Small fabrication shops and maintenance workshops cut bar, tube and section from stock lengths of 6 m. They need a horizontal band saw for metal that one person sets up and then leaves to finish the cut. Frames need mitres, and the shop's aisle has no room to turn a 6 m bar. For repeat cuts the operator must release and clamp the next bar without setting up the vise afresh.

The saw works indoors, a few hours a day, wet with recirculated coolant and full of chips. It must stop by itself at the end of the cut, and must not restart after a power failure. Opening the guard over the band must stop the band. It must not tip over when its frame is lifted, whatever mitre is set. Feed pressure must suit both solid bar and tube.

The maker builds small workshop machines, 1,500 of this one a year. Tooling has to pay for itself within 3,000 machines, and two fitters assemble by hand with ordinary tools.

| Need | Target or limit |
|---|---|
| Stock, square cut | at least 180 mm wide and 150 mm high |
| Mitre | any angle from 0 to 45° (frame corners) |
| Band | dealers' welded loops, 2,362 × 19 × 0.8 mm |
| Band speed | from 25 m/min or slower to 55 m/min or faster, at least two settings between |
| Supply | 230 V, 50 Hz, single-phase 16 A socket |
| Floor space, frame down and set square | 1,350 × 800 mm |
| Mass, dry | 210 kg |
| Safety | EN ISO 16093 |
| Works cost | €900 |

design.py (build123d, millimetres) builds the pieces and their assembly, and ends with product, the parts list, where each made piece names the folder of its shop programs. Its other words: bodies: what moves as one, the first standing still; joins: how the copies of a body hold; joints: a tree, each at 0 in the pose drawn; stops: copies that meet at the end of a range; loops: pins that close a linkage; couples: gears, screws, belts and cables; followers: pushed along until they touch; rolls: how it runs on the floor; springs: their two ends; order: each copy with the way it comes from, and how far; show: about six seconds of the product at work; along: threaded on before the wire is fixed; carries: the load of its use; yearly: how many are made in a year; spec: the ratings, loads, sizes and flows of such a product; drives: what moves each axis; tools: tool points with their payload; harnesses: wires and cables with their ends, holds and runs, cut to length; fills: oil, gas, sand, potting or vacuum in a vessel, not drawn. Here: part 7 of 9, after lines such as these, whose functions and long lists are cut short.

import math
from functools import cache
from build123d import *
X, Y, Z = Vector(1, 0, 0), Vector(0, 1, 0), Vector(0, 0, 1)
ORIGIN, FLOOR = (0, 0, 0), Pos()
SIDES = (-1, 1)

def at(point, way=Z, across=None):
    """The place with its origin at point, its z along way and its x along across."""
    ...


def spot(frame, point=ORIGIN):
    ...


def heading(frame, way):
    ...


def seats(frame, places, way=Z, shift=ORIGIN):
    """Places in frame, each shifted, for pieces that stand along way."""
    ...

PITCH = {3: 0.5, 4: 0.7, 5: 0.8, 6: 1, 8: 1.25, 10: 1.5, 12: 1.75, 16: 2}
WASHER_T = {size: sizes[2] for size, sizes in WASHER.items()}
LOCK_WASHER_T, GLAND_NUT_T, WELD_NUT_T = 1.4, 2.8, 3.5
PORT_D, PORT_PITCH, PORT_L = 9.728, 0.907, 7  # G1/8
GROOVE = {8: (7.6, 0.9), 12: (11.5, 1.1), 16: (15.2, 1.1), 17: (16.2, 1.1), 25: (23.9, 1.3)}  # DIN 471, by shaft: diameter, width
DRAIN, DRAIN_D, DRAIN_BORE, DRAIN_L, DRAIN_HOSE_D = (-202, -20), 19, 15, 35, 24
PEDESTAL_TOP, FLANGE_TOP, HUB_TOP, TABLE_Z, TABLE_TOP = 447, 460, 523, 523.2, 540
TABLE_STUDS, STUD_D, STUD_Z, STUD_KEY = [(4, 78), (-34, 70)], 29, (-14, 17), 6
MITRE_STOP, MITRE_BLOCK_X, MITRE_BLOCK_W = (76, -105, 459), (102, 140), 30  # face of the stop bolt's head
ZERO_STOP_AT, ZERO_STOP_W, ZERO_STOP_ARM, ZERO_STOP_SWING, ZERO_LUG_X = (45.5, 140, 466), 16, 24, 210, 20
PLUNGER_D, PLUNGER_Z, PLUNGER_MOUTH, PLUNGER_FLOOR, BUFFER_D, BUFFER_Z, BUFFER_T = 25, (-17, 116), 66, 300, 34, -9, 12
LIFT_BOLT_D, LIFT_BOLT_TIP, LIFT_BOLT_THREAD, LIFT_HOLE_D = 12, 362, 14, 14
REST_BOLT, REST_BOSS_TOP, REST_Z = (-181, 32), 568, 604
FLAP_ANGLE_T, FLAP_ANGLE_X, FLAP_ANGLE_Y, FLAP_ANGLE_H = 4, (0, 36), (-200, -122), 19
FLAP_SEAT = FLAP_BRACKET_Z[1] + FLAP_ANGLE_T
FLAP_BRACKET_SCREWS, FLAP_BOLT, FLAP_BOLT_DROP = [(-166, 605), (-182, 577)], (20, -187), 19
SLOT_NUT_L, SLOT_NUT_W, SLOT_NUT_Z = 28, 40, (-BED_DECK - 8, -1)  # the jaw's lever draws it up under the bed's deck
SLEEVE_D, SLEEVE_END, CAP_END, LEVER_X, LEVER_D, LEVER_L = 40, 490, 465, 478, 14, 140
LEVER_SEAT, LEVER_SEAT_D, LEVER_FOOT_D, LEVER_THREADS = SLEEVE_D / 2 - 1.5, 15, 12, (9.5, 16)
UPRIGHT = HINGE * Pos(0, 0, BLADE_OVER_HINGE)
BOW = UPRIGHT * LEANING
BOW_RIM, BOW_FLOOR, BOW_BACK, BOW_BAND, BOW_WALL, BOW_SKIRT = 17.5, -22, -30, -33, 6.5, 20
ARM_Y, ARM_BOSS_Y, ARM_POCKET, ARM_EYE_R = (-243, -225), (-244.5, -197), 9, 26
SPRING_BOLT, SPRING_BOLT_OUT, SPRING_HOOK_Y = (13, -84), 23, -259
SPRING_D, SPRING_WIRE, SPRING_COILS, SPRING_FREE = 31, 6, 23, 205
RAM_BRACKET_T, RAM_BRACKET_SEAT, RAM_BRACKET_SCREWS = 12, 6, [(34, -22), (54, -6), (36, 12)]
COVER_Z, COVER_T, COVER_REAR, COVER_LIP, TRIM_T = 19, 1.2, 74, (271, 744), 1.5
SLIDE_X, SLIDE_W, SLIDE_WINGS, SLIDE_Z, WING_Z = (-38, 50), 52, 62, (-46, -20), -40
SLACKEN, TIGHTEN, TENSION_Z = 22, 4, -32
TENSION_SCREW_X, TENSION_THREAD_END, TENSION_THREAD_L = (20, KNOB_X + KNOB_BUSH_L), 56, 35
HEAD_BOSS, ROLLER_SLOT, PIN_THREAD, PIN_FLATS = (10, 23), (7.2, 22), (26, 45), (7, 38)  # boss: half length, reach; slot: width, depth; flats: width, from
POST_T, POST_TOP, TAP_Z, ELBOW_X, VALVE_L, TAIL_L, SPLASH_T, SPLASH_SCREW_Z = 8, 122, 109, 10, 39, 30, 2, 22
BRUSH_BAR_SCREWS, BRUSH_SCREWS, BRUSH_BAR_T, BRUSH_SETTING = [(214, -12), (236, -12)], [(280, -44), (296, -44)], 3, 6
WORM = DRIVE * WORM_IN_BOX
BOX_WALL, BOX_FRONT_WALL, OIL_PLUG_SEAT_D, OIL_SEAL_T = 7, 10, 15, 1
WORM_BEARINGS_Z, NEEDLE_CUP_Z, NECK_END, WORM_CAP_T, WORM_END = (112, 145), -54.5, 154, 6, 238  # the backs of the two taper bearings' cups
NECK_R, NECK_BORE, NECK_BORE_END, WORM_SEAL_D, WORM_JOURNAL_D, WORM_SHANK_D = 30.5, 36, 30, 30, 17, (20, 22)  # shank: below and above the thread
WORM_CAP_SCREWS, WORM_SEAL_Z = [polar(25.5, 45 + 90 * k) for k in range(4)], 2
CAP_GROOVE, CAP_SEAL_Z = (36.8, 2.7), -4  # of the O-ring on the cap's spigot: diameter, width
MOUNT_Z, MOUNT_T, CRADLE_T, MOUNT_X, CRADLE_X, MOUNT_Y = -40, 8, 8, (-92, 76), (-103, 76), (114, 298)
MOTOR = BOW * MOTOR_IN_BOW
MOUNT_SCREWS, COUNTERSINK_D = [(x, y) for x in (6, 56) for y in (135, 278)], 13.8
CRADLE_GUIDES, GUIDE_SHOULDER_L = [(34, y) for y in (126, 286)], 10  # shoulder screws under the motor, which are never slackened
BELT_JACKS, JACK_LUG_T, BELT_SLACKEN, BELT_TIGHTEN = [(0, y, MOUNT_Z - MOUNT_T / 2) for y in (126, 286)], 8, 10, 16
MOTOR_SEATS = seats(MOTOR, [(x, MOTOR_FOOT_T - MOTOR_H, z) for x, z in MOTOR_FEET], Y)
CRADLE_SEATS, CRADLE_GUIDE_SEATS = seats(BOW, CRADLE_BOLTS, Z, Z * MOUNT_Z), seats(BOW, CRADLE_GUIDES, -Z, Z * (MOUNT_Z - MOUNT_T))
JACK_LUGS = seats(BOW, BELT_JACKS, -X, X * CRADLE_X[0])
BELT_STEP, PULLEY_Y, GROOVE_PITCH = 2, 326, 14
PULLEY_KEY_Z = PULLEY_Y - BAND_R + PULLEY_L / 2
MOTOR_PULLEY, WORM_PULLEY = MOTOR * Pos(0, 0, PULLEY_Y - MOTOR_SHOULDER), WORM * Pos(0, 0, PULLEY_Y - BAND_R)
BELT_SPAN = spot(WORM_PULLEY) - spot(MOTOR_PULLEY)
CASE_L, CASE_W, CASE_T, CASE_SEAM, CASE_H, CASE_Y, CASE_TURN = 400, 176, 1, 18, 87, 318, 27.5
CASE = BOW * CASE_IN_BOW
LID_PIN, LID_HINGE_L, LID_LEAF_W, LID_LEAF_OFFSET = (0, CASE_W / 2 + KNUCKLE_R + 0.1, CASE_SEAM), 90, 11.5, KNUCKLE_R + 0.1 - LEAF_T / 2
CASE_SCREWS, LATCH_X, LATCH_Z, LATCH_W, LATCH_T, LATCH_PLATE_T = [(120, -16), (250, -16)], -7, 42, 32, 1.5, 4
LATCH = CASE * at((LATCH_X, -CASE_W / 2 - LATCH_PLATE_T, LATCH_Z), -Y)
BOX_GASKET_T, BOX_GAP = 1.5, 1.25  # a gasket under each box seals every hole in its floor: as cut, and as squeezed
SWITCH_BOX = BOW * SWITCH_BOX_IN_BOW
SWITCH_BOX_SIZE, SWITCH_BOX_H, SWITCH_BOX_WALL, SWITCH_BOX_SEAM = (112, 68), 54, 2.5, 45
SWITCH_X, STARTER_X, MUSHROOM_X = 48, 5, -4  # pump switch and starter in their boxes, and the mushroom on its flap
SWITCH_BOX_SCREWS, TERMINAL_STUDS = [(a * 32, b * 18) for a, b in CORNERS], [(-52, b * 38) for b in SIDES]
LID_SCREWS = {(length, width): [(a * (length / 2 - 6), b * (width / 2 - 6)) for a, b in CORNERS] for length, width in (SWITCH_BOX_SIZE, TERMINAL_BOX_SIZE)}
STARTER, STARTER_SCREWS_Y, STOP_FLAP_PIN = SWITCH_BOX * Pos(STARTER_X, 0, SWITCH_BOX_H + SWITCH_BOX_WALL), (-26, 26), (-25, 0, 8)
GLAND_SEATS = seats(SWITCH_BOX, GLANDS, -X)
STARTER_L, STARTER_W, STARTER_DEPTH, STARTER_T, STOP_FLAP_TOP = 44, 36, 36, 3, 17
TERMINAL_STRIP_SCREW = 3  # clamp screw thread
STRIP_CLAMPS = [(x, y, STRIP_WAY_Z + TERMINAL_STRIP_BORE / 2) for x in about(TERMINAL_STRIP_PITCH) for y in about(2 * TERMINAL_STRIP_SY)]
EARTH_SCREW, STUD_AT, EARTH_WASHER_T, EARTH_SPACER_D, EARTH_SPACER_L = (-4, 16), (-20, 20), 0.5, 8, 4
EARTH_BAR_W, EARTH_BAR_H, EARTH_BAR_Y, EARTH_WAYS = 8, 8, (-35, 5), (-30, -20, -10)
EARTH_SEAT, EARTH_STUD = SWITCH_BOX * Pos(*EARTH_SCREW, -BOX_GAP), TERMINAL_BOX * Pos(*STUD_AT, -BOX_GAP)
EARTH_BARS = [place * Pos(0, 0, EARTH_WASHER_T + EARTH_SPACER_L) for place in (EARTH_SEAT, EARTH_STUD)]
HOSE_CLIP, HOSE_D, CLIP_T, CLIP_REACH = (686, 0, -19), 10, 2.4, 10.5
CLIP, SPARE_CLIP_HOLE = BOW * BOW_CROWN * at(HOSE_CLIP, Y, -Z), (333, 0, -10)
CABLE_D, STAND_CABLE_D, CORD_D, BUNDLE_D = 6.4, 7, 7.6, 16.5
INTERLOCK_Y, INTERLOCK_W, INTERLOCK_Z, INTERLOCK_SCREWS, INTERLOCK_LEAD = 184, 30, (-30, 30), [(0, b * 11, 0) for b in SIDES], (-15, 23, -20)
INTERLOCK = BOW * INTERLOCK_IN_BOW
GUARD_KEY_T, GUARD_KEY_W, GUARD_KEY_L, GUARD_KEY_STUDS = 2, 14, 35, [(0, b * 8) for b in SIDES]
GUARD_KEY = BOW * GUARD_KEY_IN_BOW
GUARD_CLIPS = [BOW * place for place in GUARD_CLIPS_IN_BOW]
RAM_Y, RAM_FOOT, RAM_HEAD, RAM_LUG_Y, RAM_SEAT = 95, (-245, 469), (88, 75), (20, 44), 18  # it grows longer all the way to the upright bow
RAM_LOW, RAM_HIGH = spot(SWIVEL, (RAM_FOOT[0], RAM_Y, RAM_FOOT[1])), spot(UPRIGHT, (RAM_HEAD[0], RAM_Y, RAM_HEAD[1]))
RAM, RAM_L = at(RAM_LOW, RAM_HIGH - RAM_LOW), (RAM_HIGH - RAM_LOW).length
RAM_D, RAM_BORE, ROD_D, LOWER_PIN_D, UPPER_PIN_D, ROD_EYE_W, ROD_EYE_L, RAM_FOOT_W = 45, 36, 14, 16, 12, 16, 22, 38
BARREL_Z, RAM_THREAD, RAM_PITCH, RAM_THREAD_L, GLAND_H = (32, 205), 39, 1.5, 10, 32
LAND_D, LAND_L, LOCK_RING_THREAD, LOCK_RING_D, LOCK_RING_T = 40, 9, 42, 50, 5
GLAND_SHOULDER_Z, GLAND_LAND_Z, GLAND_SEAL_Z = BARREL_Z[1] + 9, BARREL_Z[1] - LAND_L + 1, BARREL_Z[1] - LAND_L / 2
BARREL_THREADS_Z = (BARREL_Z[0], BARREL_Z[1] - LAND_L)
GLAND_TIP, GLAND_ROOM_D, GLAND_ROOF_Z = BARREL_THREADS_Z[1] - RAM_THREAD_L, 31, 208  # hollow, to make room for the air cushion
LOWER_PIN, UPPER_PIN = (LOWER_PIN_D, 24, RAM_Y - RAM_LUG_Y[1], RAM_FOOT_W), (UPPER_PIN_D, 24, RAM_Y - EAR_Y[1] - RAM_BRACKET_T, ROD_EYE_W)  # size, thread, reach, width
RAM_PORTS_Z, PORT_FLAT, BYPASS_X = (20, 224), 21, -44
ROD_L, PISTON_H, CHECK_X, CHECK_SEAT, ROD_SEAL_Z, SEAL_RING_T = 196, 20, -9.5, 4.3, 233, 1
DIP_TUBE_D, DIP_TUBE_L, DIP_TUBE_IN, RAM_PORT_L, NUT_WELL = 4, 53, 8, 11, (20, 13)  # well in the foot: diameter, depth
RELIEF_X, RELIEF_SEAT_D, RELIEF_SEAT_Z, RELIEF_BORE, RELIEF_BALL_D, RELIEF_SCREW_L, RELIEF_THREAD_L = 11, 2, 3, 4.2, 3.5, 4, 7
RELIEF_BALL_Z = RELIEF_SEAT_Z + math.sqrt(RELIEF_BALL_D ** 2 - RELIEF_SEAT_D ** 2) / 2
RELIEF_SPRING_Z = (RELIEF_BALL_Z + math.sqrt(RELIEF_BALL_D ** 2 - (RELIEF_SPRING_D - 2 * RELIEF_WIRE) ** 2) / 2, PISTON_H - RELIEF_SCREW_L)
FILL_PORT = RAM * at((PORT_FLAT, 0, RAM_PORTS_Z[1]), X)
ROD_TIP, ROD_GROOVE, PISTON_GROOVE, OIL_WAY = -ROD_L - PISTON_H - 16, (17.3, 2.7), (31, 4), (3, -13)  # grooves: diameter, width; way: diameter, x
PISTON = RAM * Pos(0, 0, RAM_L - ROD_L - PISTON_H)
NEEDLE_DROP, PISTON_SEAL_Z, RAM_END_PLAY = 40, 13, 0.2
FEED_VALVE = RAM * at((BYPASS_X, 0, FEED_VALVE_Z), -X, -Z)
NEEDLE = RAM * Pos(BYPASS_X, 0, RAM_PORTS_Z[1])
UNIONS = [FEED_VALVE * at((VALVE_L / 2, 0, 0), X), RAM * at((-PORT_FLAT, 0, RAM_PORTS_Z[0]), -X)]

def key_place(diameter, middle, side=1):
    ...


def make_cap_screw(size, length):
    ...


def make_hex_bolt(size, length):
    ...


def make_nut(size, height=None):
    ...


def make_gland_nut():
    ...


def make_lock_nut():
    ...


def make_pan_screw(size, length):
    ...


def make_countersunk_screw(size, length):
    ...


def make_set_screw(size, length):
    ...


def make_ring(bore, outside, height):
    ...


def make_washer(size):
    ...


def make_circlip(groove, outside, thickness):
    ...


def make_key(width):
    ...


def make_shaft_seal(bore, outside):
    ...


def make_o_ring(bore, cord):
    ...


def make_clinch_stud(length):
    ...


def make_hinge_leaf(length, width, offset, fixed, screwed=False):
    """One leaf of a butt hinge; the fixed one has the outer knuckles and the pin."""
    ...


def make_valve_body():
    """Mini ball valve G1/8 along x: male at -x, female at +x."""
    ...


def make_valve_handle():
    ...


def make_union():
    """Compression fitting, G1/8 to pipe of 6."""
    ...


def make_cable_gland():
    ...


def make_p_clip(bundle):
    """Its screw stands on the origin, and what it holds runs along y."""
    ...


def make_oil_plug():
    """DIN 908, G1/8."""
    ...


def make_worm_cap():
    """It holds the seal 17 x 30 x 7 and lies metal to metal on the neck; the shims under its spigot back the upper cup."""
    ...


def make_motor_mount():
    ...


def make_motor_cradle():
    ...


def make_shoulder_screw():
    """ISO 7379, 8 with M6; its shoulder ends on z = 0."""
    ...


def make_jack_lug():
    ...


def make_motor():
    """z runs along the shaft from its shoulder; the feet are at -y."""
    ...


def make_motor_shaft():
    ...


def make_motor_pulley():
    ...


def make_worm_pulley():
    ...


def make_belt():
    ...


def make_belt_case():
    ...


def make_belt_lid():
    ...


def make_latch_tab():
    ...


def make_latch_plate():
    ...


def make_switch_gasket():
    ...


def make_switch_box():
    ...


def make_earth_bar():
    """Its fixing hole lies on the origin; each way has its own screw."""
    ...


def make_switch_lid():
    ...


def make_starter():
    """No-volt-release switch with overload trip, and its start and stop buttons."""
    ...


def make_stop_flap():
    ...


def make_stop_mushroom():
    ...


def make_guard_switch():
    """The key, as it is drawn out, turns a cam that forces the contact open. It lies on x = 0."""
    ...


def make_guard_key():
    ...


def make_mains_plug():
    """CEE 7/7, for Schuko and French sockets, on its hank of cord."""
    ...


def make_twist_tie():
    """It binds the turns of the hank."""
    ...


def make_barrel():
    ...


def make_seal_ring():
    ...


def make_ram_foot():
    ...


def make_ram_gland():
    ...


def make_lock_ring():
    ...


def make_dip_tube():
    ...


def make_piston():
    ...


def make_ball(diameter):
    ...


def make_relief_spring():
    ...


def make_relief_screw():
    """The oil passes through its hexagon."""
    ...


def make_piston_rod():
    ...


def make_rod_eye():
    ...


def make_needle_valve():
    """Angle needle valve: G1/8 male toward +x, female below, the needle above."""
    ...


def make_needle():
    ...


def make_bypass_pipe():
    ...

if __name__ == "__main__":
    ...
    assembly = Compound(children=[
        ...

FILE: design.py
        WORM * Pos(0, 0, NECK_END + CAP_SEAL_Z) * make_o_ring(36, 2),  # Cap seal-1
        WORM * Pos(0, 0, NECK_END) * make_worm_cap(),  # Worm cap-1
        WORM * at((0, 0, NECK_END + WORM_SEAL_Z), -Z) * make_shaft_seal(WORM_JOURNAL_D, WORM_SEAL_D),  # Worm seal-1
        *[place * make_cap_screw(5, 16) for place in seats(WORM, WORM_CAP_SCREWS, Z, Z * (NECK_END + WORM_CAP_T))],  # Worm cap screw
        WORM * key_place(17, PULLEY_KEY_Z) * make_key(5),  # Pulley key-1

        BOW * make_motor_mount(),  # Motor mount-1
        *[place * make_countersunk_screw(6, 16) for place in seats(BOW, MOUNT_SCREWS, -Z, Z * (MOUNT_Z - MOUNT_T))],  # Mount screw
        BOW * make_motor_cradle(),  # Motor cradle-1
        *[place * make_ring(8.2, 16, LOCK_WASHER_T) for place in CRADLE_SEATS],  # Cradle washer
        *[place * Pos(0, 0, LOCK_WASHER_T) * make_hex_bolt(8, 16) for place in CRADLE_SEATS],  # Cradle bolt
        *[place * Pos(0, 0, CRADLE_T) * make_ring(8.4, 16, GUIDE_SHOULDER_L - CRADLE_T) for place in CRADLE_GUIDE_SEATS],  # Glide washer
        *[place * make_shoulder_screw() for place in CRADLE_GUIDE_SEATS],  # Cradle guide screw
        *[place * make_jack_lug() for place in JACK_LUGS],  # Jack lug
        *[place * make_hex_bolt(8, 40) for place in seats(BOW, BELT_JACKS, -X, X * (MOUNT_X[0] - 40))],  # Belt jack bolt
        *[place * Pos(0, 0, JACK_LUG_T) * make_nut(8, 4) for place in JACK_LUGS],  # Belt jack nut
        MOTOR * make_motor(),  # Motor-1
        MOTOR * make_motor_shaft(),  # Motor shaft-1
        *[place * make_ring(8.2, 16, LOCK_WASHER_T) for place in MOTOR_SEATS],  # Motor washer
        *[place * Pos(0, 0, LOCK_WASHER_T) * make_hex_bolt(8, 20) for place in MOTOR_SEATS],  # Motor bolt
        MOTOR_PULLEY * make_motor_pulley(),  # Motor pulley-1
        WORM_PULLEY * make_worm_pulley(),  # Worm pulley-1
        *[pulley * at((0, key_top + 12, 1.5 * GROOVE_PITCH), Y) * make_set_screw(6, 12) for pulley, key_top in ((MOTOR_PULLEY, 15), (WORM_PULLEY, 10.5))],  # Pulley set screw
        at(spot(MOTOR_PULLEY, Z * (BELT_STEP + 0.5) * GROOVE_PITCH), heading(BOW, Y), BELT_SPAN) * make_belt(),  # Belt-1
        CASE * make_belt_case(),  # Belt case-1
        *[BOW * at((x, CASE_Y + CASE_T, z), Y) * make_ring(6.4, 18, WASHER_T[6]) for x, z in CASE_SCREWS],  # Belt case washer
        *[BOW * at((x, CASE_Y + CASE_T + WASHER_T[6], z), Y) * make_hex_bolt(6, 12) for x, z in CASE_SCREWS],  # Belt case bolt
        CASE * make_belt_lid(),  # Belt lid-1
        CASE * at(LID_PIN, X, -Z) * make_hinge_leaf(LID_HINGE_L, LID_LEAF_W, -LID_LEAF_OFFSET, True),  # Case hinge leaf-1
        CASE * at(LID_PIN, X, Z) * make_hinge_leaf(LID_HINGE_L, LID_LEAF_W, LID_LEAF_OFFSET, False),  # Lid hinge leaf-1
        CASE * Pos(LATCH_X, -CASE_W / 2, 0) * make_latch_tab(),  # Latch tab-1
        LATCH * Pos(0, 0, LATCH_T) * make_pan_screw(5, 8),  # Latch screw-1
        LATCH * make_latch_plate(),  # Latch plate-1

        SWITCH_BOX * make_switch_box(),  # Switch box-1
        *[place * make_pan_screw(4, 10) for place in seats(SWITCH_BOX, SWITCH_BOX_SCREWS, Z, Z * SWITCH_BOX_WALL)],  # Switch box screw
        SWITCH_BOX * Pos(0, 0, -BOX_GAP) * make_switch_gasket(),  # Switch gasket-1
        SWITCH_BOX * make_switch_lid(),  # Switch lid-1
        *[place * make_pan_screw(2.9, 9.5) for place in seats(SWITCH_BOX, LID_SCREWS[SWITCH_BOX_SIZE], Z, Z * (SWITCH_BOX_SEAM + SWITCH_BOX_WALL))],  # Switch lid screw
        STARTER * make_starter(),  # Starter-1
        *[STARTER * Pos(0, y, STARTER_T) * make_pan_screw(3, 10) for y in STARTER_SCREWS_Y],  # Starter screw
        *[STARTER * at((0, y, -SWITCH_BOX_WALL), -Z) * make_nut(3) for y in STARTER_SCREWS_Y],  # Starter nut
        STARTER * make_stop_flap(),  # Stop flap-1
        STARTER * Pos(MUSHROOM_X, 0, STOP_FLAP_TOP) * make_stop_mushroom(),  # Stop mushroom-1
        *[place * make_cable_gland() for place in GLAND_SEATS],  # Cable gland
        *[place * at(Z * -SWITCH_BOX_WALL, -Z) * make_gland_nut() for place in GLAND_SEATS],  # Cable gland nut
        *[place * make_ring(4.3, 8, EARTH_WASHER_T) for place in [EARTH_SEAT, EARTH_STUD]],  # Earth contact washer
        *[place * Pos(0, 0, EARTH_WASHER_T) * make_ring(4.3, EARTH_SPACER_D, EARTH_SPACER_L) for place in [EARTH_SEAT, EARTH_STUD]],  # Earth spacer
        *[place * make_earth_bar() for place in EARTH_BARS],  # Earth bar
        *[place * Pos(0, 0, EARTH_BAR_H) * make_ring(4.3, 8, EARTH_WASHER_T) for place in EARTH_BARS],  # Earth lock washer
        EARTH_BARS[0] * Pos(0, 0, EARTH_BAR_H + EARTH_WASHER_T) * make_pan_screw(4, 20),  # Earth screw-1
        UPRIGHT * make_mains_plug(),  # Mains plug-1
        UPRIGHT * make_twist_tie(),  # Twist tie-1
        CLIP * make_p_clip(HOSE_D),  # Hose clip-1
        CLIP * Pos(0, 0, CLIP_T) * make_pan_screw(4, 8),  # Clip screw-1
        INTERLOCK * make_guard_switch(),  # Guard switch-1
        *[place * make_pan_screw(4, 35) for place in seats(INTERLOCK, INTERLOCK_SCREWS, -X, -X * INTERLOCK_W)],  # Guard switch screw
        GUARD_KEY * make_guard_key(),  # Guard key-1
        *[place * make_clinch_stud(8) for place in seats(GUARD_KEY, GUARD_KEY_STUDS, Z, Z * -COVER_T)],  # Guard key stud
        *[place * make_nut(4) for place in seats(GUARD_KEY, GUARD_KEY_STUDS, Z, Z * GUARD_KEY_T)],  # Guard key nut
        *[place * make_p_clip(CABLE_D) for place in GUARD_CLIPS],  # Cable clip
        *[place * Pos(0, 0, CLIP_T) * make_pan_screw(4, 8) for place in GUARD_CLIPS],  # Cable clip screw

        RAM * make_barrel(),  # Barrel-1
        RAM * make_ram_foot(),  # Ram foot-1
        RAM * make_ram_gland(),  # Ram gland-1
        RAM * at((OIL_WAY[1], 0, GLAND_ROOF_Z + DIP_TUBE_IN), -Z) * make_dip_tube(),  # Dip tube-1
        FILL_PORT * make_ring(10.2, 13.5, OIL_SEAL_T),  # Fill plug seal-1
        FILL_PORT * Pos(0, 0, OIL_SEAL_T) * make_oil_plug(),  # Fill plug-1
        RAM * at(Z * BARREL_Z[0], -Z) * make_seal_ring(),  # Seal ring-1
        RAM * Pos(0, 0, GLAND_SEAL_Z) * make_o_ring(36, 2),  # Gland seal-1
        RAM * Pos(0, 0, BARREL_Z[1]) * make_lock_ring(),  # Lock ring-1
        RAM * Pos(0, 0, ROD_SEAL_Z) * make_o_ring(13.5, 2),  # Rod seal-1
        PISTON * make_piston(),  # Piston-1
        PISTON * Pos(0, 0, PISTON_SEAL_Z) * make_o_ring(30.5, 3),  # Piston seal-1
        PISTON * Pos(CHECK_X, 0, CHECK_SEAT - 1.2) * make_ball(5),  # Check ball-1
        PISTON * Pos(RELIEF_X, 0, RELIEF_BALL_Z) * make_ball(RELIEF_BALL_D),  # Relief ball-1
        PISTON * Pos(RELIEF_X, 0, RELIEF_SPRING_Z[0]) * make_relief_spring(),  # Relief spring-1
        PISTON * Pos(RELIEF_X, 0, PISTON_H) * make_relief_screw(),  # Relief screw-1
        PISTON * at(ORIGIN, -Z) * make_washer(10),  # Piston washer-1
        PISTON * at(-Z * WASHER_T[10], -Z) * make_lock_nut(),  # Piston nut-1
        RAM * Pos(0, 0, RAM_L) * make_piston_rod(),  # Piston rod-1
        RAM * Pos(0, 0, RAM_L) * make_rod_eye(),  # Rod eye-1
        at(RAM_LOW + Y * (RAM_FOOT_W / 2 + RAM_END_PLAY), Y) * make_circlip(GROOVE[LOWER_PIN_D][0], 21, 1),  # Ram foot circlip-1
        at(RAM_HIGH + Y * (ROD_EYE_W / 2 + RAM_END_PLAY), Y) * make_circlip(GROOVE[UPPER_PIN_D][0], 17, 1),  # Ram circlip-1
        NEEDLE * make_needle_valve(),  # Needle valve-1
        NEEDLE * make_needle(),  # Needle-1
        FEED_VALVE * make_valve_body(),  # Feed valve body-1
        FEED_VALVE * Rot(0, 0, 90) * make_valve_handle(),  # Feed valve handle-1
        *[place * make_union() for place in UNIONS],  # Pipe union
        RAM * make_bypass_pipe(),  # Bypass pipe-1
    ])


# ======== Product: pieces

IRON, SHEET, MILD, FREE, C45 = "cast iron", "steel DC01", "mild steel S235", "free-cutting steel 11SMnPb30", "steel C45"
CASE_HARDENING, ALUMINIUM = "case-hardening steel 16MnCr5", "aluminium 5052-H32"
GREY, BLACK, RED = "#cfc6c0 paint", "#1b1b1b paint", "#c8101e paint"
DARK, BRIGHT, ZINC, PLASTIC, RUBBER = "blackened steel", "steel", "zinc steel", "black plastic", "black rubber"
PIECES, BODIES, COUNTS = {}, {"stand": []}, {}


def enter(name, body, count, entry):
    """Enters count copies on the body, or on each of several bodies."""
    owners = [owner for owner in ([body] if isinstance(body, str) else body) for _ in range(count)]
    PIECES[name], COUNTS[name] = entry, len(owners)
    for number, owner in enumerate(owners, 1):
        BODIES.setdefault(owner, []).append(f"{name}-{number}")


def made(name, body, material, finish, count=1, **more):
    enter(name, body, count, {"folder": name.lower().replace(" ", "_"), "material": material, "finish": finish, **more})


def bought(name, body, what, count=1, finish=DARK, **more):
    enter(name, body, count, {"bought": what, "finish": finish, **more})


def bearing(name, number, inner, outer, inners=1, outers=1, sealed=False):
    what, more = (f"sealed ball bearing {number}-2RS", {"material": "steel"}) if sealed else (f"BEARING {number}", {})
    bought(f"{name} inner", inner, what, inners, BRIGHT, **more)
    bought(f"{name} outer", outer, what, outers, BRIGHT, **more)


def numbered(name, count):
    return [f"{name} {number + 1}" for number in range(count)]


def every(*names):
    return [copy for name in names for copy in ([f"{name}-{number + 1}" for number in range(COUNTS[name])] if name in COUNTS else [name])]


def female(d, start, run, pitch=None):
    return {"male": False, "d": d, "pitch": pitch or PITCH.get(d, PORT_PITCH), "from": list(Vector(start)), "to": list(Vector(start) + run)}


def male(*sizes):
    return {**female(*sizes), "male": True}


FLOOR_WHEELS, SIDE_ROLLER_BODIES, BACK_ROLLER_BODIES, GUIDE_BODIES = numbered("floor wheel", 4), numbered("side roller", 8), numbered("back roller", 2), ["bow", "front guide"]
CLAMPING_LEVER, BALL_VALVE = "adjustable clamping lever M10x35, 78 long", "mini ball valve G1/8, male and female, 40 bar"
GROOVED_PIN = "round-head grooved pin ISO 8746 2.5x6"
VALVE_THREADS = [male(PORT_D, X * -VALVE_L / 2, X * PORT_L), female(PORT_D, X * VALVE_L / 2, -X * PORT_L)]

made("Base", "stand", MILD, BLACK)
made("Axle", "stand", MILD, BLACK, 2)
bought("Floor wheel", FLOOR_WHEELS, "plain wheel 125 x 24, bore 12, 150 kg", finish=PLASTIC, material="PA6")
bought("Axle washer", "stand", "ISO7089 M12", 4)
bought("Split pin", "stand", "split pin ISO 1234 3.2x36", 4, "brass", material="steel", set=True)
bought("Pallet washer", "stand", "ISO7089 M8", 4)
bought("Pallet bolt", "stand", "ISO4017 M8x20", 4)
bought("Pallet nut", "stand", "ISO4032 M8", 4)
made("Cabinet end", "stand", SHEET, BLACK, 2)
made("Cabinet back", "stand", SHEET, BLACK)
made("Lintel", "stand", SHEET, BLACK)
made("Bearer", "stand", MILD, BLACK, 2)
made("Tray", "stand", SHEET, BLACK)
made("Tray hinge end", "stand", SHEET, BLACK)
made("Tray vise end", "stand", SHEET, BLACK)
made("Drain pipe", "stand", MILD, BLACK)
bought("Drain hose", "stand", "braided PVC hose 18 x 24", finish="clear", material="rubber", tube=DRAIN_HOSE_D)
bought("Hose clamp", "stand", "worm-drive hose clamp DIN 3017 16-27 x 9, stainless", finish=BRIGHT, material="stainless steel")
made("Strainer", "stand", SHEET, BLACK)
bought("Strainer screw", "stand", "ISO4762 M6x12")
bought("Strainer nut", "stand", "ISO4032 M6")
made("Tank", "stand", "HDPE", "#e4e4e4 plastic")
bought("Filter basket", "stand", "tank filler strainer basket 88 x 85, slots of 1", finish="#e4e4e4 plastic", material="PP")
bought("Rivet nut", "stand", "blind rivet nut M4, flat head, sheet 0.5-3, steel", 8, ZINC, material="steel", set=True, threads=[female(4, Z * -4.2, Z * -4.5)])
bought("Tank screw", "stand", "ISO4762 M4x12", 4)
bought("Pump", "stand", "coolant immersion pump 230 V 60 W with thermal cut-out, 8 l/min, 165 deep", finish=PLASTIC, material="PP", grams=1500)
bought("Pump screw", "stand", "ISO7045 M4x16", 4)
bought("Pump switch", "stand", "rotary cam switch 0-1, two poles, 230 V 10 A", finish="#d8321e plastic", material="PA6", grams=70)
bought("Pump switch knob", "pump switch", PIECES["Pump switch"]["bought"], finish=PLASTIC, material="PA6", grams=5)
bought("Pump switch screw", "stand", "ISO7045 M4x16", 2)
bought("Pump switch nut", "stand", "ISO4032 M4", 2)
bought("Terminal box", "stand", "junction box 150 x 100 x 57, IP54", finish=PLASTIC, material="ABS")
made("Terminal gasket", "stand", "rubber", RUBBER)
bought("Terminal box stud", "stand", "STUD M4x10", 2, BLACK)
bought("Terminal box nut", "stand", "ISO4032 M4", 2, ZINC)
bought("Terminal lid", "stand", "lid of the junction box 150 x 100", finish=PLASTIC, material="ABS")
bought("Terminal lid screw", "stand", "TAPPING 2.9x9.5", 4)
bought("Terminal gland", "stand", "GLAND M16", 3, PLASTIC)
bought("Earth stud", "stand", "STUD M4x20", finish=BLACK)
bought("Earth nut", "stand", "ISO4032 M4", finish=ZINC)
TERMINAL_STRIP = "terminal strip, 2 poles, 4 mm2, 450 V, 32 A"
bought("Terminal strip housing", "stand", TERMINAL_STRIP, finish="white plastic", material="pa6", grams=3)
bought("Terminal strip tubes", "stand", TERMINAL_STRIP, finish="brass", material="brass", grams=3.4, threads=[female(TERMINAL_STRIP_SCREW, tip, Z * 0.625, 0.5) for tip in STRIP_CLAMPS])
bought("Terminal strip screws", "stand", TERMINAL_STRIP, finish=ZINC, material="zinc steel", grams=1.3, threads=[male(TERMINAL_STRIP_SCREW, tip, Z * 6.25, 0.5) for tip in STRIP_CLAMPS])
bought("Strip screw", "stand", "TAPPING 2.9x13")

made("Pedestal", "stand", IRON, GREY)
bought("Pedestal seal", "stand", "ORING 14x2", 4, RUBBER)
bought("Pedestal washer", "stand", "ISO7089 M10", 4)
bought("Pedestal screw", "stand", "ISO4017 M10x25", 4)
made("Swivel arm", "swivel", IRON, GREY, threads=[female(LOWER_PIN_D, (RAM_FOOT[0], RAM_LUG_Y[1], RAM_FOOT[1]), Y * (RAM_LUG_Y[0] - RAM_LUG_Y[1])), female(10, (*REST_BOLT, REST_BOSS_TOP), Z * -26)])
bought("Oiler", "swivel", "drive-in ball oiler DIN 3410 F 6", 2, "brass", material="brass")
made("Table", "stand", IRON, GREY, threads=[female(10, (x, y, TABLE_TOP), Z * (TABLE_Z - TABLE_TOP)) for x, y in TABLE_STUDS])
bought("Table screw", "stand", "ISO4762 M10x20", 3)
bought("Table pin", "stand", "spring pin ISO 8752 6x30", material="spring steel")
bought("Grease nipple", "stand", "grease nipple DIN 71412 A M6", finish=ZINC, material="steel", threads=[male(6, ORIGIN, Z * -5.5)])
made("Table stud", "stand", FREE, DARK, 2, threads=[male(10, ORIGIN, Z * -14)])
bought("Jack screw", "stand", "ISO4762 M8x45", 2)
made("Scale", "swivel", ALUMINIUM, "black anodised aluminium")
bought("Scale pin", "swivel", GROOVED_PIN, 2, ZINC, material="steel")
made("Pointer", "stand", ALUMINIUM, "aluminium")
bought("Pointer pin", "stand", GROOVED_PIN, 2, ZINC, material="steel")
made("Lock plate", "stand", MILD, DARK)
bought("Lock stud", "swivel lock", CLAMPING_LEVER, material="steel", threads=[male(10, ORIGIN, Z * -35)])
bought("Lock handle", "lock handle", CLAMPING_LEVER, finish=BLACK, material="zinc")

made("Mitre block", "stand", MILD, DARK, threads=[female(8, (MITRE_BLOCK_X[0], *MITRE_STOP[1:]), X * 18)])
bought("Mitre block screw", "stand", "ISO4762 M6x25", 2)
bought("Mitre stop bolt", "stand", "ISO4017 M8x35")
bought("Mitre stop nut", "stand", "ISO4032 M8")
made("Zero stop", "zero stop", MILD, DARK, threads=[female(6, (-ZERO_STOP_W / 2, -ZERO_STOP_ARM, 0), X * ZERO_STOP_W)])
bought("Zero stop pin", "stand", "spring pin ISO 8752 6x40", material="spring steel")
bought("Zero stop bolt", "zero stop", "ISO4017 M6x30")
bought("Zero stop nut", "zero stop", "ISO4032 M6")
made("Spring bracket", "swivel", MILD, DARK)
bought("Spring bracket bolt", "swivel", "ISO4017 M8x20")
bought("Eye bolt", "swivel", "eye bolt M10x90, welded eye 14", finish=ZINC, material="steel", threads=[male(10, X * 26, X * 79)])
bought("Eye bolt nut", "swivel", "ISO4032 M10", 2)
bought("Balance spring", "swivel", f"extension spring, wire {SPRING_WIRE}, outside {SPRING_D + SPRING_WIRE}, {SPRING_COILS} coils, free length {SPRING_FREE}", finish=BLACK, material="spring steel")
made("Flap bracket", "swivel", MILD, DARK)
made("Flap angle", "swivel", MILD, DARK, threads=[female(6, (*FLAP_BOLT, FLAP_SEAT), Z * -FLAP_ANGLE_T)])
bought("Flap bracket bolt", "swivel", "ISO4017 M8x20", 2)
made("Splash flap", "swivel", "rubber", RUBBER)
bought("Splash flap bolt", "swivel", "ISO4017 M6x30 A2", finish=BRIGHT)
bought("Splash flap nut", "swivel", "ISO4032 M6x1 A2", finish=BRIGHT)
made("Drip pan", "swivel", SHEET, BLACK)
made("Pan wall", "swivel", SHEET, BLACK)
made("Pan hanger", "swivel", MILD, BLACK)
bought("Hanger bolt", "swivel", "ISO4017 M8x16", 2)
made("Plunger", "plunger", C45, DARK, threads=[female(10, Z * PLUNGER_Z[1], Z * -(LIFT_BOLT_THREAD + 3))])
bought("Buffer", "plunger", "polyurethane buffer ring 24.5 x 34 x 12, 90 Shore A", finish=RUBBER, material="rubber PU")
made("Lift bolt", "plunger", C45, DARK, threads=[male(10, Z * PLUNGER_Z[1], Z * -LIFT_BOLT_THREAD)])
made("Plunger spring", "swivel", "spring steel", BRIGHT)
bought("Plunger screw", "swivel", "ISO4762 M6x12")
bought("Limit switch", "swivel", "metal-clad limit switch with a roller lever that clamps at any angle, one break contact and earth terminal, 230 V 5 A, IP65", finish="#4a4a4e paint", material="zinc", grams=130)
bought("Limit lever", "limit lever", PIECES["Limit switch"]["bought"], material="steel", grams=20)
bought("Limit switch screw", "swivel", "ISO7045 M4x35", 2, ZINC)
bought("Rest bolt", "swivel", "ISO4017 M10x50")
bought("Rest nut", "swivel", "ISO4032 M10")
made("Lower ram pin", "swivel", C45, DARK, threads=[male(LOWER_PIN_D, ORIGIN, Z * -LOWER_PIN[1])])

made("Vise bed", "stand", IRON, GREY)
bought("Bed washer", "stand", "ISO7089 M8", 4)
bought("Bed screw", "stand", "ISO4762 M8x25", 4)
made("Fixed jaw", "stand", "ductile iron", GREY)
bought("Fixed jaw screw", "stand", "ISO4762 M10x30", 2)
made("Moving jaw", "jaw", "ductile iron", GREY)
made("Vise nut", "jaw", IRON, IRON)
bought("Moving jaw washer", "jaw", "ISO7089 M10")
bought("Moving jaw screw", "jaw", "ISO4762 M10x40")
bought("Nut dowel", "jaw", "ISO2338 8x20", finish=BRIGHT)
bought("Nut screw", "jaw", "ISO4762 M8x40")
made("Slot nut", "slot nut", MILD, DARK, threads=[female(10, Z * SLOT_NUT_Z[1], Z * (SLOT_NUT_Z[0] - SLOT_NUT_Z[1]))])
bought("Jaw stud", "jaw lock", CLAMPING_LEVER, material="steel", threads=[male(10, ORIGIN, Z * -35)])
bought("Jaw handle", "jaw lock", CLAMPING_LEVER, finish=BLACK, material="zinc")
made("Lead screw", "vise crank", C45, BRIGHT)
made("Thrust collar", "vise crank", C45, BRIGHT)
made("Return spring", "stand", "spring steel", BRIGHT)
bought("Spring ring", "vise crank", "support ring DIN 988 20x28x1.5, hardened", finish=BRIGHT, material="spring steel")
made("Thrust washer", "cam ring", "phosphor bronze", "bronze")
made("Cam ring", "cam ring", CASE_HARDENING, DARK)
made("Cam sleeve", "quick clamp", CASE_HARDENING, DARK, threads=[female(LEVER_FOOT_D, (0, LEVER_SEAT, LEVER_X), Y * -LEVER_THREADS[0], 1)])
made("Cam housing", "stand", IRON, GREY)
bought("Cam housing screw", "stand", "ISO4762 M8x25", 2)
bought("Cam guide pin", "stand", "spring pin ISO 8752 6x20", material="spring steel")
made("Clamp lever", "quick clamp", C45, DARK, threads=[male(LEVER_FOOT_D, Z * LEVER_SEAT, Z * -LEVER_THREADS[0], 1), male(10, Z * LEVER_L, Z * LEVER_THREADS[1])])
bought("Lever grip", "quick clamp", "tapered grip M10, 25 x 58", finish=PLASTIC, material="bakelite", threads=[female(10, ORIGIN, Z * 20)])
made("Crank", "vise crank", IRON, GREY)
bought("Crank pin", "vise crank", "spring pin ISO 8752 5x45", material="spring steel")
bought("Crank handle", "vise crank", "revolving handle M8, 25 x 85", finish=PLASTIC, material="bakelite", threads=[male(8, ORIGIN, Z * -14)])  # its grip spins on its stud
made("Bed strap", "stand", MILD, BLACK)
bought("Strap top bolt", "stand", "ISO4017 M8x12", 2)
bought("Strap foot bolt", "stand", "ISO4017 M8x16", 2)
bought("Strap nut", "stand", "ISO4032 M8", 2)
made("Transport bracket", "stand", MILD, DARK)
bought("Transport screw", "stand", "ISO4762 M6x12")

made("Bow", "bow", IRON, GREY)
made("Hinge shaft", "bow", C45, DARK)
made("Hinge spacer", "bow", FREE, DARK, 2)
bought("Hinge washer", "bow", "ISO7089 M16", 2)
bought("Hinge nut", "bow", "ISO4032 M16", 2)
made("Pivot arm", "bow", IRON, GREY, threads=[female(10, (SPRING_BOLT[0], ARM_BOSS_Y[0], SPRING_BOLT[1]), Y * (ARM_Y[1] - ARM_Y[0]))])
made("Arm pad", "bow", MILD, DARK)
bought("Arm bolt", "bow", "ISO4762 M8x35", 2)
bought("Spring bolt", "bow", "ISO4017 M10x40")
bought("Spring bolt nut", "bow", "ISO4032 M10")
made("Ram bracket", "bow", MILD, GREY, threads=[female(UPPER_PIN_D, (RAM_HEAD[0], 0, RAM_HEAD[1]), Y * RAM_BRACKET_T)])
bought("Ram bracket screw", "bow", "ISO4762 M8x20", 3)
made("Upper ram pin", "bow", C45, DARK, threads=[male(UPPER_PIN_D, ORIGIN, Z * -UPPER_PIN[1])])
bought("Ram pin nut", "bow", "ISO4032 M12")

made("Wheel cover", "wheel cover", SHEET, BLACK)
bought("Nose trim", "wheel cover", "edge trim 8 x 4 for sheet of 1.2, cut to 690", finish="#e8281e plastic", material="PVC", flexible=True)
bought("Rear trim", "wheel cover", "edge trim 8 x 4 for sheet of 1.2, cut to 72", finish="#e8281e plastic", material="PVC", flexible=True)
made("Shutter", "shutter", SHEET, BLACK)
made("Shutter rail", "wheel cover", SHEET, BLACK)
made("Clamp rail", "wheel cover", SHEET, BLACK)
bought("Weld nut", "wheel cover", "square weld nut DIN 928 M4", 2, BLACK, material="steel", threads=[female(4, ORIGIN, Z * WELD_NUT_T)])
bought("Rail screw", numbered("rail screw", 2), "ISO7045 M4x8")
bought("Bow hinge leaf", "bow", "steel butt hinge 72 x 52", 2, BLACK, material="steel")
bought("Cover hinge leaf", "wheel cover", "steel butt hinge 72 x 52", 2, BLACK, material="steel")
bought("Hinge leaf screw", "bow", "ISO7045 M5x8", 4)
bought("Cover knob", numbered("cover knob", 2), "knurled knob 22, M6x8", finish=PLASTIC, material="PA6", threads=[male(6, ORIGIN, Z * -8)])

made("Drive wheel", "drive wheel", IRON, IRON)
bought("Drive wheel key", "drive wheel", "parallel key DIN 6885 A 8x7x36", 2, BRIGHT, material="steel")
made("Hub washer", "drive wheel", MILD, DARK)
bought("Hub lock washer", "drive wheel", "serrated lock washer DIN 6798 A M8", material="spring steel")
bought("Hub bolt", "drive wheel", "ISO4017 M8x16")
made("Idler wheel", "idler wheel", IRON, IRON)
bearing("Idler bearing", 6203, "tension slide", "idler wheel", 2, 2, sealed=True)
made("Idler spacer", "tension slide", FREE, BRIGHT)
bought("Idler washer", "tension slide", "large washer ISO 7093 M8", material="steel")
bought("Idler bolt", "tension slide", "ISO4017 M8x16")
bought("Blade", "bow", "bimetal saw band 2362 x 19 x 0.8, 5/8 teeth an inch", finish=BRIGHT, material="spring steel", flexible=True)
made("Tension slide", "tension slide", MILD, DARK, threads=[female(12, (SLIDE_X[1], 0, TENSION_Z), -X * TENSION_THREAD_L)])
made("Gib", "bow", MILD, DARK, 2)
bought("Gib screw", "bow", "ISO4762 M6x16", 4)
made("Idler axle", "tension slide", C45, BRIGHT)
bought("Idler axle bolt", "tension slide", "ISO4017 M6x20", 2)
bought("Tracking screw", "tension slide", "ISO4026 M8x20")
bought("Tracking nut", "tension slide", "ISO4032 M8")
bought("Fulcrum pin", "tension slide", "ISO2338 8x50", finish=BRIGHT)
made("Tension screw", "tension knob", C45, DARK, threads=[male(12, Z * TENSION_SCREW_X[0], Z * (TENSION_THREAD_END - TENSION_SCREW_X[0]))])
bought("Tension circlip", "tension knob", "shaft circlip DIN 471 12 x 1", material="spring steel", flexible=True)
bought("Disc springs", "bow", "stack of four disc springs DIN 2093 A25", material="spring steel")
bought("Tension knob", "tension knob", "star knob 80 with a steel bush of 12", finish="#3a3a3a plastic", material="PA6")
bought("Tension knob pin", "tension knob", "spring pin ISO 8752 3x26", material="spring steel")

made("Fixed bar", "bow", IRON, BLACK)
made("Sliding bar", "front guide", IRON, BLACK)
bought("Bar washer", "bow", "ISO7089 M10", 2)
bought("Fixed bar bolt", "bow", "ISO4017 M10x30")
bought("Guide knob", "guide knob", "star knob 56, M10x30", finish="#3a3a3a plastic", material="bakelite", threads=[male(10, ORIGIN, Z * -30)])
made("Fixed head", "bow", IRON, BLACK)
made("Sliding head", "front guide", IRON, BLACK)
bought("Fixed head screw", "bow", "ISO4762 M8x25")
bought("Sliding head screw", "front guide", "ISO4762 M8x35")
made("Roller pin", GUIDE_BODIES, C45, DARK, threads=[male(10, Z * PIN_THREAD[0], Z * (PIN_FLATS[1] - PIN_THREAD[0]), 1)])
made("Eccentric pin", GUIDE_BODIES, C45, DARK, threads=[male(10, Z * PIN_THREAD[0], Z * (PIN_FLATS[1] - PIN_THREAD[0]), 1)])
bought("Roller nut", GUIDE_BODIES, "ISO4035 M10x1", 2)
bearing("Side roller", 608, GUIDE_BODIES, SIDE_ROLLER_BODIES, 4, sealed=True)
bought("Roller circlip", GUIDE_BODIES, "shaft circlip DIN 471 8 x 0.8", 2, material="spring steel", flexible=True)
bearing("Back roller", 608, GUIDE_BODIES, BACK_ROLLER_BODIES, sealed=True)
bought("Back roller pin", GUIDE_BODIES, "ISO2338 8x24")
made("Blade guard", "front guide", SHEET, RED)
bought("Blade guard screw", "front guide", "ISO7045 M4x8", 2)
made("Splash plate", "bow", SHEET, BLACK)
bought("Splash plate screw", "bow", "ISO7045 M4x8")
made("Brush bar", "bow", MILD, BLACK)
bought("Brush bar screw", "bow", "ISO7045 M5x10", 2)
bought("Brush stock", "bow", "chip brush 42 x 26, brass wire", finish="white plastic", material="PA6", threads=[female(4, (x, BOW_SKIRT, z), Y * -20) for x, z in BRUSH_SCREWS])
bought("Bristles", "bow", PIECES["Brush stock"]["bought"], finish="brass", material="brass", grams=8)
bought("Brush screw", "bow", "ISO7045 M4x16", 2)
made("Tap post", "front guide", MILD, DARK)
bought("Nozzle set screw", "front guide", "ISO4026 M4x12")
bought("Nozzle elbow", "front guide", "compression elbow G1/8 with long stem, for pipe of 6", finish="brass", material="brass", threads=[male(PORT_D, ORIGIN, X * (POST_T + PORT_L))])
made("Nozzle", "front guide", "copper", "copper")
bought("Tap body", "front guide", BALL_VALVE, finish="brass", material="brass", threads=VALVE_THREADS)
bought("Tap handle", "coolant tap", BALL_VALVE, finish=RED, material="brass")
bought("Hose tail", "front guide", "hose tail G1/8 female, for hose of 8", finish="brass", material="brass", threads=[female(PORT_D, ORIGIN, Z * -PORT_L)])

made("Gearbox", "bow", IRON, BLACK)
bought("Gearbox screw", "bow", "ISO4762 M8x25", 4)
bought("Lid dowel", "bow", "ISO2338 4x12", 2, BRIGHT)
made("Gearbox gasket", "bow", "card", "card")
made("Gearbox lid", "bow", IRON, BLACK)
bought("Gearbox lid screw", "bow", "ISO4762 M6x16", 4)
bought("Breather", "bow", "breather plug G1/8", material="steel", threads=[male(PORT_D, ORIGIN, Z * -PORT_L)])
bought("Oil plug seal", "bow", "sealing ring DIN 7603 A, 10 x 13.5 x 1", 2, "copper", material="copper")
bought("Oil plug", "bow", "screw plug DIN 908, G1/8", 2, material="steel", threads=[male(PORT_D, ORIGIN, Z * -8)])
made("Output shaft", "drive wheel", C45, BRIGHT)
made("Worm wheel", "drive wheel", "phosphor bronze", "bronze")
bought("Worm wheel key", "drive wheel", PIECES["Drive wheel key"]["bought"], 2, BRIGHT, material="steel")
bearing("Output bearing", 6006, "drive wheel", "bow", 2, 2)
bearing("Lid bearing", 6005, "drive wheel", "bow")
bought("Output circlip", "drive wheel", "shaft circlip DIN 471 25 x 1.2", material="spring steel", flexible=True)
bought("Output seal", "bow", "shaft seal NBR 38x52x7", finish=RUBBER, material="rubber")
made("Worm", "worm", CASE_HARDENING, BRIGHT)
bought("Needle bearing", "bow", "drawn cup needle bearing HK1812, 18 x 24 x 12", finish=BRIGHT, material="bearing steel 100Cr6")
for part, owner in (("inner", "worm"), ("outer", "bow")):
    bought(f"Worm bearing {part}", owner, "taper roller bearing 30203, 17 x 40 x 13.25", 2, BRIGHT, material="bearing steel 100Cr6")
made("Grease ring", "bow", FREE, BRIGHT)
bought("Neck nipple", "bow", PIECES["Grease nipple"]["bought"], finish=ZINC, material="steel", threads=PIECES["Grease nipple"]["threads"])
made("Worm spacer", "worm", FREE, BRIGHT)
bought("Worm circlip", "worm", "shaft circlip DIN 471 17 x 1", material="spring steel", flexible=True)
bought("Worm shims", "bow", "pack of shim rings DIN 988 28x40, made up to 0.4 to 1.3 in steps of 0.05", finish=BRIGHT, material="steel")
bought("Cap seal", "bow", "ORING 36x2", finish=RUBBER)
made("Worm cap", "bow", FREE, DARK)
bought("Worm seal", "bow", "shaft seal NBR 17x30x7", finish=RUBBER, material="rubber")
bought("Worm cap screw", "bow", "ISO4762 M5x16", 4)
bought("Pulley key", "worm", "parallel key DIN 6885 A 5x5x25", finish=BRIGHT, material="steel")

made("Motor mount", "bow", MILD, BLACK)
bought("Mount screw", "bow", "ISO10642 M6x16", 4)
made("Motor cradle", "motor cradle", MILD, BLACK)
bought("Cradle washer", "motor cradle", "serrated contact washer NF E 25-511 Z, M8", 2, material="spring steel")
bought("Cradle bolt", numbered("cradle bolt", 2), "ISO4017 M8x16")
bought("Glide washer", "bow", "nylon washer 8.4 x 16 x 2", 2, "white plastic", material="PA6")
bought("Cradle guide screw", "bow", "shoulder screw ISO 7379 8 x 10, M6", 2, material="steel", threads=[male(6, ORIGIN, Z * -11)])
made("Jack lug", "motor cradle", MILD, BLACK, 2, threads=[female(8, ORIGIN, Z * JACK_LUG_T)])
bought("Belt jack bolt", numbered("belt jack", 2), "ISO4017 M8x40")
bought("Belt jack nut", numbered("belt jack", 2), "ISO4035 M8")
bought("Motor", "motor cradle", "single-phase capacitor motor IEC 90S B3, 230 V 1100 W, 1393 rpm", finish=BLACK, material="aluminium", grams=15500)
bought("Motor shaft", "rotor", PIECES["Motor"]["bought"], finish=BRIGHT, material="steel")
bought("Motor washer", "motor cradle", PIECES["Cradle washer"]["bought"], 4, material="spring steel")
bought("Motor bolt", "motor cradle", "ISO4017 M8x20", 4)
made("Motor pulley", "rotor", IRON, IRON)
made("Worm pulley", "worm", IRON, IRON)
bought("Pulley set screw", ["rotor", "worm"], "ISO4026 M6x12")
bought("Belt", "bow", "cogged V-belt ZX27, 10 x 6", finish=RUBBER, material="rubber")
made("Belt case", "bow", SHEET, BLACK)
bought("Belt case washer", "bow", "large washer ISO 7093 M6", 2, material="steel")
bought("Belt case bolt", "bow", "ISO4017 M6x12", 2)
made("Belt lid", "belt lid", SHEET, BLACK)
bought("Case hinge leaf", "bow", "steel butt hinge 90 x 23", finish=BLACK, material="steel")
bought("Lid hinge leaf", "belt lid", "steel butt hinge 90 x 23", finish=BLACK, material="steel")
made("Latch tab", "bow", SHEET, BLACK)
bought("Latch screw", "latch screw", "ISO7045 M5x8")
made("Latch plate", "belt lid", MILD, BLACK, threads=[female(5, ORIGIN, Z * -LATCH_PLATE_T)])

bought("Switch box", "bow", "switch enclosure 112 x 68 x 57, IP54", finish=PLASTIC, material="ABS")
bought("Switch box screw", "bow", "ISO7045 M4x10", 4)
made("Switch gasket", "bow", "rubber", RUBBER)
bought("Switch lid", "bow", "lid of the switch enclosure 112 x 68", finish=PLASTIC, material="ABS")
bought("Switch lid screw", "bow", "TAPPING 2.9x9.5", 4)
bought("Starter", "bow", "no-volt-release contactor switch 230 V 16 A with overload trip, three terminals for a coil loop, two-wire clamps and emergency stop flap",
       finish="yellow plastic", material="PA6", grams=130)
bought("Starter screw", "bow", "ISO7045 M3x10", 2)
bought("Starter nut", "bow", "ISO4032 M3", 2)
bought("Stop flap", "stop flap", PIECES["Starter"]["bought"], finish="yellow plastic", material="PA6")
bought("Stop mushroom", "stop flap", PIECES["Starter"]["bought"], finish="red plastic", material="PA6")
bought("Cable gland", "bow", "GLAND M16", 4, PLASTIC)
bought("Earth bar", ["bow", "stand"], "earth terminal bar, 3 ways, 8 x 8 x 40", finish="brass", material="brass")
bought("Earth lock washer", ["bow", "stand"], "serrated lock washer DIN 6798 A M4", finish=ZINC, material="spring steel")
bought("Earth contact washer", ["bow", "stand"], PIECES["Earth lock washer"]["bought"], finish=ZINC, material="spring steel")
bought("Earth spacer", ["bow", "stand"], "brass spacer 4.3 x 8 x 4", finish="brass", material="brass")
bought("Earth screw", "bow", "ISO7045 M4x20", finish=ZINC)
bought("Mains plug", "bow", "mains cord 3 x 1.5, 2 m, with moulded earthed plug CEE 7/7, 250 V 16 A", finish=PLASTIC, material="PVC")
bought("Twist tie", "bow", "twist tie of coated wire", finish=PLASTIC, material="steel")
bought("Hose clip", "bow", "nylon P-clip 10", finish="white plastic", material="PA6")
bought("Clip screw", "bow", "ISO7045 M4x8")
bought("Guard switch", "bow", "key-operated guard switch 30 x 30 x 60 with lead, one positive-opening break contact to IEC 60947-5-1, 230 V 4 A, IP67, insulated", finish=PLASTIC, material="PA6-GF30", grams=90)
bought("Guard key", "shutter", PIECES["Guard switch"]["bought"], finish=BRIGHT, material="stainless steel", grams=12)
bought("Guard switch screw", "bow", "ISO7045 M4x35", 2, ZINC)
bought("Guard key stud", "shutter", "STUD M4x8", 2, BLACK)
bought("Guard key nut", "shutter", "ISO4032 M4", 2, ZINC)  # set in thread locker
bought("Cable clip", "bow", "nylon P-clip 6.4", 3, "white plastic", material="PA6")
bought("Cable clip screw", "bow", "ISO7045 M4x8", 3)
for gland, owner in (("Cable gland", "bow"), ("Terminal gland", "stand")):
    bought(f"{gland} nut", owner, "gland lock nut M16x1.5, 19 across flats", COUNTS[gland], "nickel", material="brass", threads=[female(16, ORIGIN, Z * GLAND_NUT_T, 1.5)])

made("Barrel", "barrel", MILD, BLACK, threads=[female(RAM_THREAD, Z * z, Z * -side * RAM_THREAD_L, 1.5) for z, side in zip(BARREL_THREADS_Z, SIDES)])
made("Ram foot", "barrel", FREE, BLACK, threads=[male(RAM_THREAD, Z * BARREL_Z[0], Z * RAM_THREAD_L, 1.5), female(PORT_D, (-PORT_FLAT, 0, RAM_PORTS_Z[0]), X * 9)])
made("Ram gland", "barrel", FREE, BLACK, threads=[male(RAM_THREAD, Z * GLAND_TIP, Z * RAM_THREAD_L, RAM_PITCH), male(LOCK_RING_THREAD, Z * BARREL_Z[1], Z * (GLAND_SHOULDER_Z - BARREL_Z[1]), RAM_PITCH),
                                                  *[female(PORT_D, (a * PORT_FLAT, 0, RAM_PORTS_Z[1]), X * -a * 9) for a in SIDES]])
made("Dip tube", "barrel", "brass C260", "brass")
bought("Fill plug seal", "barrel", PIECES["Oil plug seal"]["bought"], finish="copper", material="copper")
bought("Fill plug", "barrel", PIECES["Oil plug"]["bought"], material="steel", threads=PIECES["Oil plug"]["threads"])
bought("Seal ring", "barrel", "copper sealing ring 39 x 44 x 1", finish="copper", material="copper")
bought("Gland seal", "barrel", "ORING 36x2", finish=RUBBER)
made("Lock ring", "barrel", FREE, DARK, threads=[female(LOCK_RING_THREAD, ORIGIN, Z * LOCK_RING_T, RAM_PITCH)])
bought("Rod seal", "barrel", "ORING 13.5x2", finish=RUBBER)
made("Piston", "rod", "aluminium 6061-T6", "aluminium")
bought("Piston seal", "rod", "ORING 30.5x3", finish=RUBBER)
bought("Check ball", "rod", "BALL 5", finish=BRIGHT)
bought("Relief ball", "rod", "BALL 3.5", finish=BRIGHT)
made("Relief spring", "rod", "spring steel", BRIGHT)
bought("Relief screw", "rod", "hollow lock screw M5x4, hexagon through, with locking patch", material="steel", threads=[male(5, ORIGIN, Z * -RELIEF_SCREW_L)])
bought("Piston washer", "rod", "ISO7089 M10", finish=BRIGHT)
bought("Piston nut", "rod", "ISO7040 M10", finish=ZINC)
made("Piston rod", "rod", C45, "chrome", threads=[male(10, Z * ROD_TIP, Z * 16), male(10, Z * -ROD_EYE_L, Z * (ROD_EYE_L - 9))])
made("Rod eye", "rod", MILD, DARK, threads=[female(10, Z * -ROD_EYE_L, Z * (ROD_EYE_L - UPPER_PIN_D / 2))])
bought("Ram foot circlip", "swivel", "shaft circlip DIN 471 16 x 1", material="spring steel", flexible=True)
bought("Ram circlip", "bow", "shaft circlip DIN 471 12 x 1", material="spring steel", flexible=True)
bought("Needle valve", "barrel", "angle needle valve G1/8 with swivel stem, 100 bar", finish="brass", material="brass",
       threads=[male(PORT_D, X * (-BYPASS_X - PORT_FLAT), X * PORT_L), female(PORT_D, Z * -NEEDLE_DROP, Z * PORT_L), female(6, Z * 4, Z * 8, 0.75)])
bought("Needle", "feed needle", PIECES["Needle valve"]["bought"], finish="brass", material="brass", threads=[male(6, Z * 4, Z * 11, 0.75)])
bought("Feed valve body", "barrel", BALL_VALVE, finish="brass", material="brass", threads=VALVE_THREADS)
bought("Feed valve handle", "feed valve", BALL_VALVE, finish=RED, material="brass")
bought("Pipe union", "barrel", "compression fitting G1/8 for pipe of 6", 2, "nickel", material="brass", threads=[male(PORT_D, ORIGIN, Z * -PORT_L)])
made("Bypass pipe", "barrel", "copper", "copper")


# ======== Product: joins and joints

def joined(how, *pairs):
    """Joins the copies of each pair one to one, or all of them to a single one."""
    joins = []
    for first, second in pairs:
        firsts, seconds = every(first), every(second)
        joins += [[a, b, how] for a, b in zip(firsts, seconds * len(firsts) if len(seconds) == 1 else seconds)]
    return joins


def joint(name, kind, on, frame, limits=None, **more):
    """The joint about or along the frame's z that moves the body of its name."""
    return {"name": name, "type": kind, "on": on, "moves": name, "at": list(spot(frame)), "axis": list(heading(frame, Z)), **({"range": list(limits)} if limits else {}), **more}
